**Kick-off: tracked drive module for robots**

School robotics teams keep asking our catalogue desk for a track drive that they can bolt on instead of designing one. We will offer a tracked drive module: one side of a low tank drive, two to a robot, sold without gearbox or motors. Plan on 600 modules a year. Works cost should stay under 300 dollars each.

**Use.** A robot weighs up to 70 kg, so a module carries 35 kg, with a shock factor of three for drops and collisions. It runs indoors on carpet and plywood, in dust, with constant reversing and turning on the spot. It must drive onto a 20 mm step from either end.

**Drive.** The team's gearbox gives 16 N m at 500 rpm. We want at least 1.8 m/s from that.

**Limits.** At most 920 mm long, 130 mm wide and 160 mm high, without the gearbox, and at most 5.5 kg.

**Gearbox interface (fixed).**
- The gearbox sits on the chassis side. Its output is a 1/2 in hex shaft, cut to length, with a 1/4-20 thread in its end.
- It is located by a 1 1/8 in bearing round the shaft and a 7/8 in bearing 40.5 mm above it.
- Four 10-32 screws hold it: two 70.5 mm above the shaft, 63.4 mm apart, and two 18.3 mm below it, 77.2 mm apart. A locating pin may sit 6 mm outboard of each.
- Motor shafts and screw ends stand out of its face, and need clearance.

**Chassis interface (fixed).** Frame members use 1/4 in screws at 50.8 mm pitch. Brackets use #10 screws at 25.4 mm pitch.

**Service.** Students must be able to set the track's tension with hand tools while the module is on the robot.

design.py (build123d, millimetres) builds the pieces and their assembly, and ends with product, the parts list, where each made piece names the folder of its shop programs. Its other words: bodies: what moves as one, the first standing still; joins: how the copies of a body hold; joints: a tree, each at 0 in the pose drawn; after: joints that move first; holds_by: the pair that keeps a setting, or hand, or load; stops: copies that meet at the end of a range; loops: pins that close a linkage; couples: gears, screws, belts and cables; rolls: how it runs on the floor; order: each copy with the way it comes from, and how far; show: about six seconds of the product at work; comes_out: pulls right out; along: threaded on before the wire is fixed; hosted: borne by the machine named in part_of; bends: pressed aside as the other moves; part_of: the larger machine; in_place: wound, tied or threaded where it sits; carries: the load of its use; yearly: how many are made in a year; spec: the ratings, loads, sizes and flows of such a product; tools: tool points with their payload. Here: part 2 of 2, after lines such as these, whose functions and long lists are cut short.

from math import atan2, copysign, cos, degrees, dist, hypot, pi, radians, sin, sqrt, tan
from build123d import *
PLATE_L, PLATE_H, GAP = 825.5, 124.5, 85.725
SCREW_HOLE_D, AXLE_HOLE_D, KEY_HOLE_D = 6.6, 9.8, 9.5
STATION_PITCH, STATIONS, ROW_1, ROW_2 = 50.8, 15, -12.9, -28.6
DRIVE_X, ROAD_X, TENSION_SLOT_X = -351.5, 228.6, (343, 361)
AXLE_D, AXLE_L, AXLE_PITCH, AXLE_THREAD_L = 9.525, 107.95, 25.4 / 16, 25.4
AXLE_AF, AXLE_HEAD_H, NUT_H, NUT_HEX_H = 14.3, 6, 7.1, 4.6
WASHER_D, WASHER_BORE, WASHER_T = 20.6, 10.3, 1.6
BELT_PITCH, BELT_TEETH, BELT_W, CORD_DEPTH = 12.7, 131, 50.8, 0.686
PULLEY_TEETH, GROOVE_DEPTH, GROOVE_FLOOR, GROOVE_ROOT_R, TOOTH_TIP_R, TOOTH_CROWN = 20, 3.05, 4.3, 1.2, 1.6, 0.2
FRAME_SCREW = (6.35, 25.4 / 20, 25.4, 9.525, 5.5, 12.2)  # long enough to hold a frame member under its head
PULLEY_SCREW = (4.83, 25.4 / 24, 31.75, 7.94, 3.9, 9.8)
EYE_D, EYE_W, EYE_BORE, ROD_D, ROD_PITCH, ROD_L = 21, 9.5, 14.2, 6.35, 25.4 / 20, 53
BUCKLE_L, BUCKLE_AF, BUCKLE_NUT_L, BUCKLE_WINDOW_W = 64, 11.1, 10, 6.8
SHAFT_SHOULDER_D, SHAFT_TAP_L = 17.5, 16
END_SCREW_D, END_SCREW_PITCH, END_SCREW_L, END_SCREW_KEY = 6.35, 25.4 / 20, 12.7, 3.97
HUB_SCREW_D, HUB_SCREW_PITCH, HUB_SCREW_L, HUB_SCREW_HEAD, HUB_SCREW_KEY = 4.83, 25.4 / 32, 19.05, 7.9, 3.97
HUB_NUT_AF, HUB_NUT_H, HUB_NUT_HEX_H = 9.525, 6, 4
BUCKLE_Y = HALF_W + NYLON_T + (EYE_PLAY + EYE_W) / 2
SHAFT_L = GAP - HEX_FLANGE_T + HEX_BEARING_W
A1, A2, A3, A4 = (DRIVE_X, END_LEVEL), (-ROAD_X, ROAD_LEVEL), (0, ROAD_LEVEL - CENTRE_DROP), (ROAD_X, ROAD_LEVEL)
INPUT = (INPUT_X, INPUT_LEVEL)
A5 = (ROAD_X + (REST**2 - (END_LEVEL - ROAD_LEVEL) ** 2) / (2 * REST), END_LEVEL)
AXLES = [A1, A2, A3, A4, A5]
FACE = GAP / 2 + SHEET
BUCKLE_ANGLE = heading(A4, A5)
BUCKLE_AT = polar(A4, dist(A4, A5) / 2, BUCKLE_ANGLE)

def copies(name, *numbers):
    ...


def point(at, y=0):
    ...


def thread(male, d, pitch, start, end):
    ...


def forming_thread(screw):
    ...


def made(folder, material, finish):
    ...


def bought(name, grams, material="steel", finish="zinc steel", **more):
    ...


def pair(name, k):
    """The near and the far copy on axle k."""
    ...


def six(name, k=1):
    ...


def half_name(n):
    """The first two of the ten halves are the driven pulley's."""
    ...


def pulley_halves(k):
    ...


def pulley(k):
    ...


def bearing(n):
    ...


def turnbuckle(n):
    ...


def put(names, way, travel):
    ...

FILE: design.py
def half_steps(n):
    """A pulley half with its bearing pressed in. The odd ones lie on the chassis side."""
    return {"group": f"half {n}", "steps": [{"put": [half_name(n)]}, put(bearing(n), CHASSIS if n % 2 else OUTSIDE, 15)]}


def turnbuckle_steps(n):
    """A turnbuckle and two nylon spacers go onto the noses of two eye spacers on the bench, where each bore is in view."""
    way = OUTSIDE if n % 2 else CHASSIS
    return {"group": f"turnbuckle {n}", "steps": [{"put": turnbuckle(n)}, put(copies("Eye spacer", n, n + 2), [-v for v in way], 20), put(copies("Nylon spacer", n, n + 2), way, 10)]}


CHASSIS, OUTSIDE, ACROSS = [0, -1, 0], [0, 1, 0], [0, 1, 0]
BUCKLE_AXIS = [cos(radians(BUCKLE_ANGLE)), 0, sin(radians(BUCKLE_ANGLE))]
SLOT_PLAY, NUT_TRAVEL = (AXLE_HOLE_D - AXLE_D) / 2, AXLE_L - 2 * (FACE + WASHER_T)
TENSION_RANGE = [TENSION_SLOT_X[0] - SLOT_PLAY - A5[0], TENSION_SLOT_X[1] + SLOT_PLAY - A5[0]]
WHEELS = ["drive pulley", "front road pulley", "centre pulley", "rear road pulley", "tension pulley"]
BELT = "track belt 655H200: urethane timing belt, 12.7 mm pitch, 131 teeth, steel cords, centre guide, with nitrile rough-top tread"
TURNBUCKLE = "turnbuckle 1/4-20, eye and eye"
# The push eye, and the body's end that takes it, have a left-hand thread: their joint has it, the lists of threads have no hand
ROD_THREAD = [thread(True, ROD_D, ROD_PITCH, [EYE_D / 2 + 5, 0, 0], [ROD_L, 0, 0])]
BUCKLES = ((1, "inner", -BUCKLE_Y), (2, "outer", BUCKLE_Y))

product = {
    "name": "Module for a tracked robot",
    "yearly": 600,
    "part_of": "tracked robot chassis with its drive gearbox",
    "pieces": {
        "Inner plate": made("inner_plate", "aluminium 5052-H32", "aluminium"),
        "Outer plate": made("outer_plate", "aluminium 5052-H32", "aluminium"),
        "Standoff": made("standoff", "aluminium 6063-T6", "aluminium"),
        "Pulley half": made("pulley_half", "PC", "black plastic"),
        "Driven half": made("driven_half", "aluminium 6061-T6", "aluminium"),
        "Axle spacer": made("axle_spacer", "aluminium 6061-T6", "aluminium"),
        "Eye spacer": made("eye_spacer", "aluminium 7075-T6", "aluminium"),
        "Bearing sleeve": made("bearing_sleeve", "aluminium 6061-T6", "aluminium"),
        "Sprocket": made("sprocket", "aluminium 7075-T6", "aluminium"),
        "Sprocket spacer": made("sprocket_spacer", "aluminium 6061-T6", "aluminium"),
        "Hex hub": made("hex_hub", "aluminium 6061-T6", "aluminium"),
        "Long hex spacer": bought("moulded spacer for 1/2 in hex shaft, 1 in long", 4, "acetal (POM)", "black plastic"),
        "Short hex spacer": bought("moulded spacer for 1/2 in hex shaft, 3/16 in long", 0.7, "acetal (POM)", "black plastic"),
        "Track belt": bought(BELT, 350, "TPU", "#c9ccb4 plastic"),
        "Tread": bought(BELT, 330, "rubber NBR", "#1c4687 rubber"),
        "Chain": bought("roller chain ANSI 35, 9.525 mm pitch, 72 links with connecting link", 225, finish="steel"),
        "Bearing outer ring": bought("ball bearing 1614ZZ, 9.525 x 28.575 x 9.525", 23, "bearing steel 100Cr6", "steel"),
        "Bearing inner ring": bought("ball bearing 1614ZZ, 9.525 x 28.575 x 9.525", 7, "bearing steel 100Cr6", "steel"),
        "Hex bearing outer ring": bought("flanged ball bearing FR8ZZ, 1/2 in hex bore", 17, "bearing steel 100Cr6", "steel"),
        "Hex bearing inner ring": bought("flanged ball bearing FR8ZZ, 1/2 in hex bore", 7, "bearing steel 100Cr6", "steel"),
        "Turnbuckle anchor eye": bought(TURNBUCKLE, 23, threads=ROD_THREAD),
        "Turnbuckle push eye": bought(TURNBUCKLE, 23, threads=ROD_THREAD),
        "Turnbuckle body": bought(TURNBUCKLE, 8, "aluminium 6061-T6", "aluminium", threads=[
            thread(False, ROD_D, ROD_PITCH, [s * BUCKLE_L / 2, 0, 0], [s * (BUCKLE_L / 2 - BUCKLE_NUT_L), 0, 0]) for s in (-1, 1)]),
        "Nylon spacer": bought("nylon washer 14.3 x 22 x 3.175", 0.8, "PA6", "white plastic"),
        "Axle bolt": bought("hex bolt 3/8-16 x 4 1/4 in, grade 5", 68, threads=[thread(True, AXLE_D, AXLE_PITCH, [0, 0, AXLE_THREAD_L - AXLE_L], [0, 0, -AXLE_L])]),
        "Axle nut": bought("thin nylon-insert lock nut 3/8-16, tightened to 12 N m", 5, threads=[thread(False, AXLE_D, AXLE_PITCH, [0, 0, 0], [0, 0, NUT_H])]),
        "Axle washer": bought("flat washer 3/8 in SAE", 3),
        "Frame screw": bought("thread-forming hex washer head screw 1/4-20 x 1 in", 9, threads=forming_thread(FRAME_SCREW)),
        "Pulley screw": bought("thread-forming hex washer head screw 10-24 x 1 1/4 in", 5, threads=forming_thread(PULLEY_SCREW)),
        "Sprocket screw": bought("thread-forming hex washer head screw 10-24 x 1 1/4 in", 5, threads=forming_thread(PULLEY_SCREW)),
        "Hub screw": bought("socket head cap screw 10-32 x 3/4 in", 4, finish="blackened steel", threads=[thread(True, HUB_SCREW_D, HUB_SCREW_PITCH, [0, 0, 0], [0, 0, -HUB_SCREW_L])]),
        "Hub nut": bought("nylon-insert lock nut 10-32", 2, threads=[thread(False, HUB_SCREW_D, HUB_SCREW_PITCH, [0, 0, 0], [0, 0, HUB_NUT_H])]),
        "Gearbox shaft": bought("1/2 in hex output shaft of the robot's gearbox", 100, finish="blackened steel",
                                threads=[thread(False, END_SCREW_D, END_SCREW_PITCH, [0, 0, -SHAFT_L], [0, 0, SHAFT_TAP_L - SHAFT_L])]),
        "Shaft screw": bought("flanged button head screw 1/4-20 x 1/2 in, with thread lock patch", 4.5, finish="blackened steel",
                              threads=[thread(True, END_SCREW_D, END_SCREW_PITCH, [0, 0, 0], [0, 0, -END_SCREW_L])]),
    },
    "bodies": {
        "frame": ["Inner plate-1", "Outer plate-1"],
        "input": ["Gearbox shaft-1", "Hex hub-1", "Sprocket-2", "Short hex spacer-1", "Long hex spacer-1", "Long hex spacer-2", "Hex bearing inner ring-1",
                  "Shaft screw-1", *six("Hub screw"), *six("Hub nut")],
        WHEELS[0]: pulley(1) + ["Sprocket spacer-1", "Sprocket-1", *six("Sprocket screw")],
        **{WHEELS[k - 1]: pulley(k) for k in range(2, 6)},
        "tension nut": ["Axle nut-5"],
        "tension axle": ["Axle bolt-5", "Bearing sleeve-5", *pair("Axle washer", 1), *pair("Eye spacer", 2), *pair("Nylon spacer", 2), *pair("Bearing inner ring", 5)],
        **{f"{side} {name}": [copy] for n, side, y in BUCKLES for name, copy in zip(("anchor eye", "turnbuckle", "push eye"), turnbuckle(n))},
    },
    "joins": [[f"Bearing outer ring-{n}", half_name(n), "press"] for n in range(1, 11)],
    "joints": [
        # The input's bearing on the chassis side is the gearbox's own.
        {"name": "input", "type": "hinge", "on": "frame", "moves": "input", "at": point(INPUT), "axis": ACROSS, "hosted": True},
        *[{"name": name, "type": "hinge", "on": "frame", "moves": name, "at": point(at), "axis": ACROSS} for name, at in zip(WHEELS, AXLES[:4])],
        {"name": "tension", "type": "slide", "on": "frame", "moves": "tension axle", "at": point(A5), "axis": [1, 0, 0], "range": TENSION_RANGE,
         "after": {"tension nut": 180}, "holds_by": ["Axle washer-1", "Inner plate-1"]},
        {"name": "tension nut", "type": "screw", "on": "tension axle", "moves": "tension nut", "at": point(A5, -FACE), "axis": CHASSIS, "pitch": AXLE_PITCH,
         "range": [0, 360 * NUT_TRAVEL / AXLE_PITCH], "comes_out": True},
        {"name": WHEELS[4], "type": "hinge", "on": "tension axle", "moves": WHEELS[4], "at": point(A5), "axis": ACROSS},
        # Each turnbuckle swings on the rear road axle; its body turns on a right-hand and a left-hand thread. They set the tension, and the tension nut locks it.
        *[joint for n, side, y in BUCKLES for joint in (
            {"name": f"{side} anchor eye", "type": "hinge", "on": "frame", "moves": f"{side} anchor eye", "at": point(A4, y), "axis": ACROSS},
            {"name": f"{side} turnbuckle", "type": "screw", "on": f"{side} anchor eye", "moves": f"{side} turnbuckle", "at": point(BUCKLE_AT, y), "axis": BUCKLE_AXIS, "pitch": ROD_PITCH},
            {"name": f"{side} push eye", "type": "screw", "on": f"{side} turnbuckle", "moves": f"{side} push eye", "at": point(BUCKLE_AT, y), "axis": BUCKLE_AXIS, "pitch": -ROD_PITCH})],
    ],
    "loops": [{"between": [f"{side} push eye", "tension axle"], "at": point(A5, y), "axis": ACROSS} for n, side, y in BUCKLES],
    "stops": [{"joint": "tension", "at": end, "between": ["Axle bolt-5", "Inner plate-1"]} for end in TENSION_RANGE]
             + [{"joint": "tension nut", "at": 0, "between": ["Axle nut-5", "Axle washer-1"]}],
    # Both halves of each pulley mesh with the belt.
    "couples": [{"follows": WHEELS[0], "drive": "input", "ratio": 1, "between": ["Sprocket-1", "Sprocket-2"], "belt": "Chain-1"},
                *[{"follows": WHEELS[k - 1], "drive": WHEELS[0], "ratio": 1, "between": halves, "belt": "Track belt-1"}
                  for k in range(2, 6) for halves in zip(pulley_halves(k), pulley_halves(1))]],
    "bends": [["Tread-1", half] for half in pulley_halves(5)],
    "rolls": {"along": [1, 0, 0], "wheels": []},
    "order": [
        *[half_steps(n) for n in range(1, 11)],
        *[turnbuckle_steps(n) for n in (1, 2)],
        {"group": "input", "steps": [
            {"put": ["Hex hub-1"]}, put(["Sprocket-2"], CHASSIS, 10), put(six("Hub screw"), CHASSIS, 25), put(six("Hub nut"), OUTSIDE, 25)]},
        # The gearbox is screwed to the loose inner plate. Its shaft then takes the input stack piece by piece, and the shaft screw keeps the stack on it.
        {"group": "drive side", "steps": [
            {"put": ["Inner plate-1"]}, put(["Gearbox shaft-1"], CHASSIS, 100), put(["Short hex spacer-1"], OUTSIDE, 100), put(["@input"], OUTSIDE, 100),
            put(["Long hex spacer-1"], OUTSIDE, 70), put(["Long hex spacer-2"], OUTSIDE, 45),
            put(["Hex bearing outer ring-1", "Hex bearing inner ring-1"], OUTSIDE, 15), put(["Shaft screw-1"], OUTSIDE, 20)]},
        {"group": "tension bolt", "steps": [{"put": ["Axle bolt-5"]}, put(["Axle washer-2"], CHASSIS, 110)]},
        {"put": ["Outer plate-1"]},
        put(copies("Standoff", *range(1, 11)), CHASSIS, 20),
        put(copies("Frame screw", *range(11, 21)), OUTSIDE, 32),
        put(copies("Axle bolt", *range(1, 5)), OUTSIDE, 115),
        put(["@tension bolt"], OUTSIDE, 115),
        put(copies("Axle spacer", 2, 4, 6), CHASSIS, 110),
        put(["@turnbuckle 2"], CHASSIS, 110),
        *[put([f"@half {n}"], CHASSIS, 100) for n in range(2, 11, 2)],
        put(copies("Bearing sleeve", *range(1, 6)), CHASSIS, 90),
        # The endless belt goes on while the pulleys are open, so its guide crosses no tooth: the near halves then close the groove round it.
        # A worn belt slides off the bolts together with its five pulleys, and the new one goes on with them.
        put(["Track belt-1", "Tread-1"], CHASSIS, 100),
        *[step for k in range(1, 6) for step in (put([f"@half {2 * k - 1}"], CHASSIS, 70), put(six("Pulley screw", k), CHASSIS, 70))],
        put(["Sprocket spacer-1"], CHASSIS, 45),
        put(["Sprocket-1"], CHASSIS, 40),
        put(six("Sprocket screw"), CHASSIS, 60),
        put(copies("Axle spacer", 1, 3, 5), CHASSIS, 40),
        put(["@turnbuckle 1"], CHASSIS, 40),
        put(["@drive side"], CHASSIS, 120),
        put(copies("Frame screw", *range(1, 11)), CHASSIS, 32),
        put(["Axle washer-1"], CHASSIS, 25),
        put(copies("Axle nut", *range(1, 6)), CHASSIS, 25),
        # The chain's lane is open from below. The open chain is wound in round both sprockets, and takes its connecting link on the teeth that stand out under the plate.
        {"put": ["Chain-1"], "in_place": "wound"},
    ],
    "show": [{"move": {"tension nut": 180}, "seconds": 0.4}, {"move": {"tension": -7}, "seconds": 0.8}, {"move": {"tension": 0}, "seconds": 0.8}, {"move": {"tension nut": 0}, "seconds": 0.4},
             {"move": {"input": 720, "roll": 2 * PULLEY_TEETH * BELT_PITCH}, "seconds": 4, "steady": True}],
    # Motors, gearbox, encoder, wiring and supply belong to the robot: the module has no electric part. It bears half of a 70 kg robot.
    "carries": [{"on": ["Inner plate-1"], "newtons": 350}],
    "tools": [{"on": "Inner plate-1", "at": point((0, ROW_2), -FACE), "payload_kg": 35}],
    "spec": {"grams": 5300, "size": [PLATE_L, None, None], "use": "vehicle", "rpm": 500,
             "loads": [{"joint": "input", "newton_metres": 16}, {"on": "Inner plate-1", "newtons": 1030, "way": [0, 0, -1], "at": point((0, ROW_2), -FACE)}]},
}
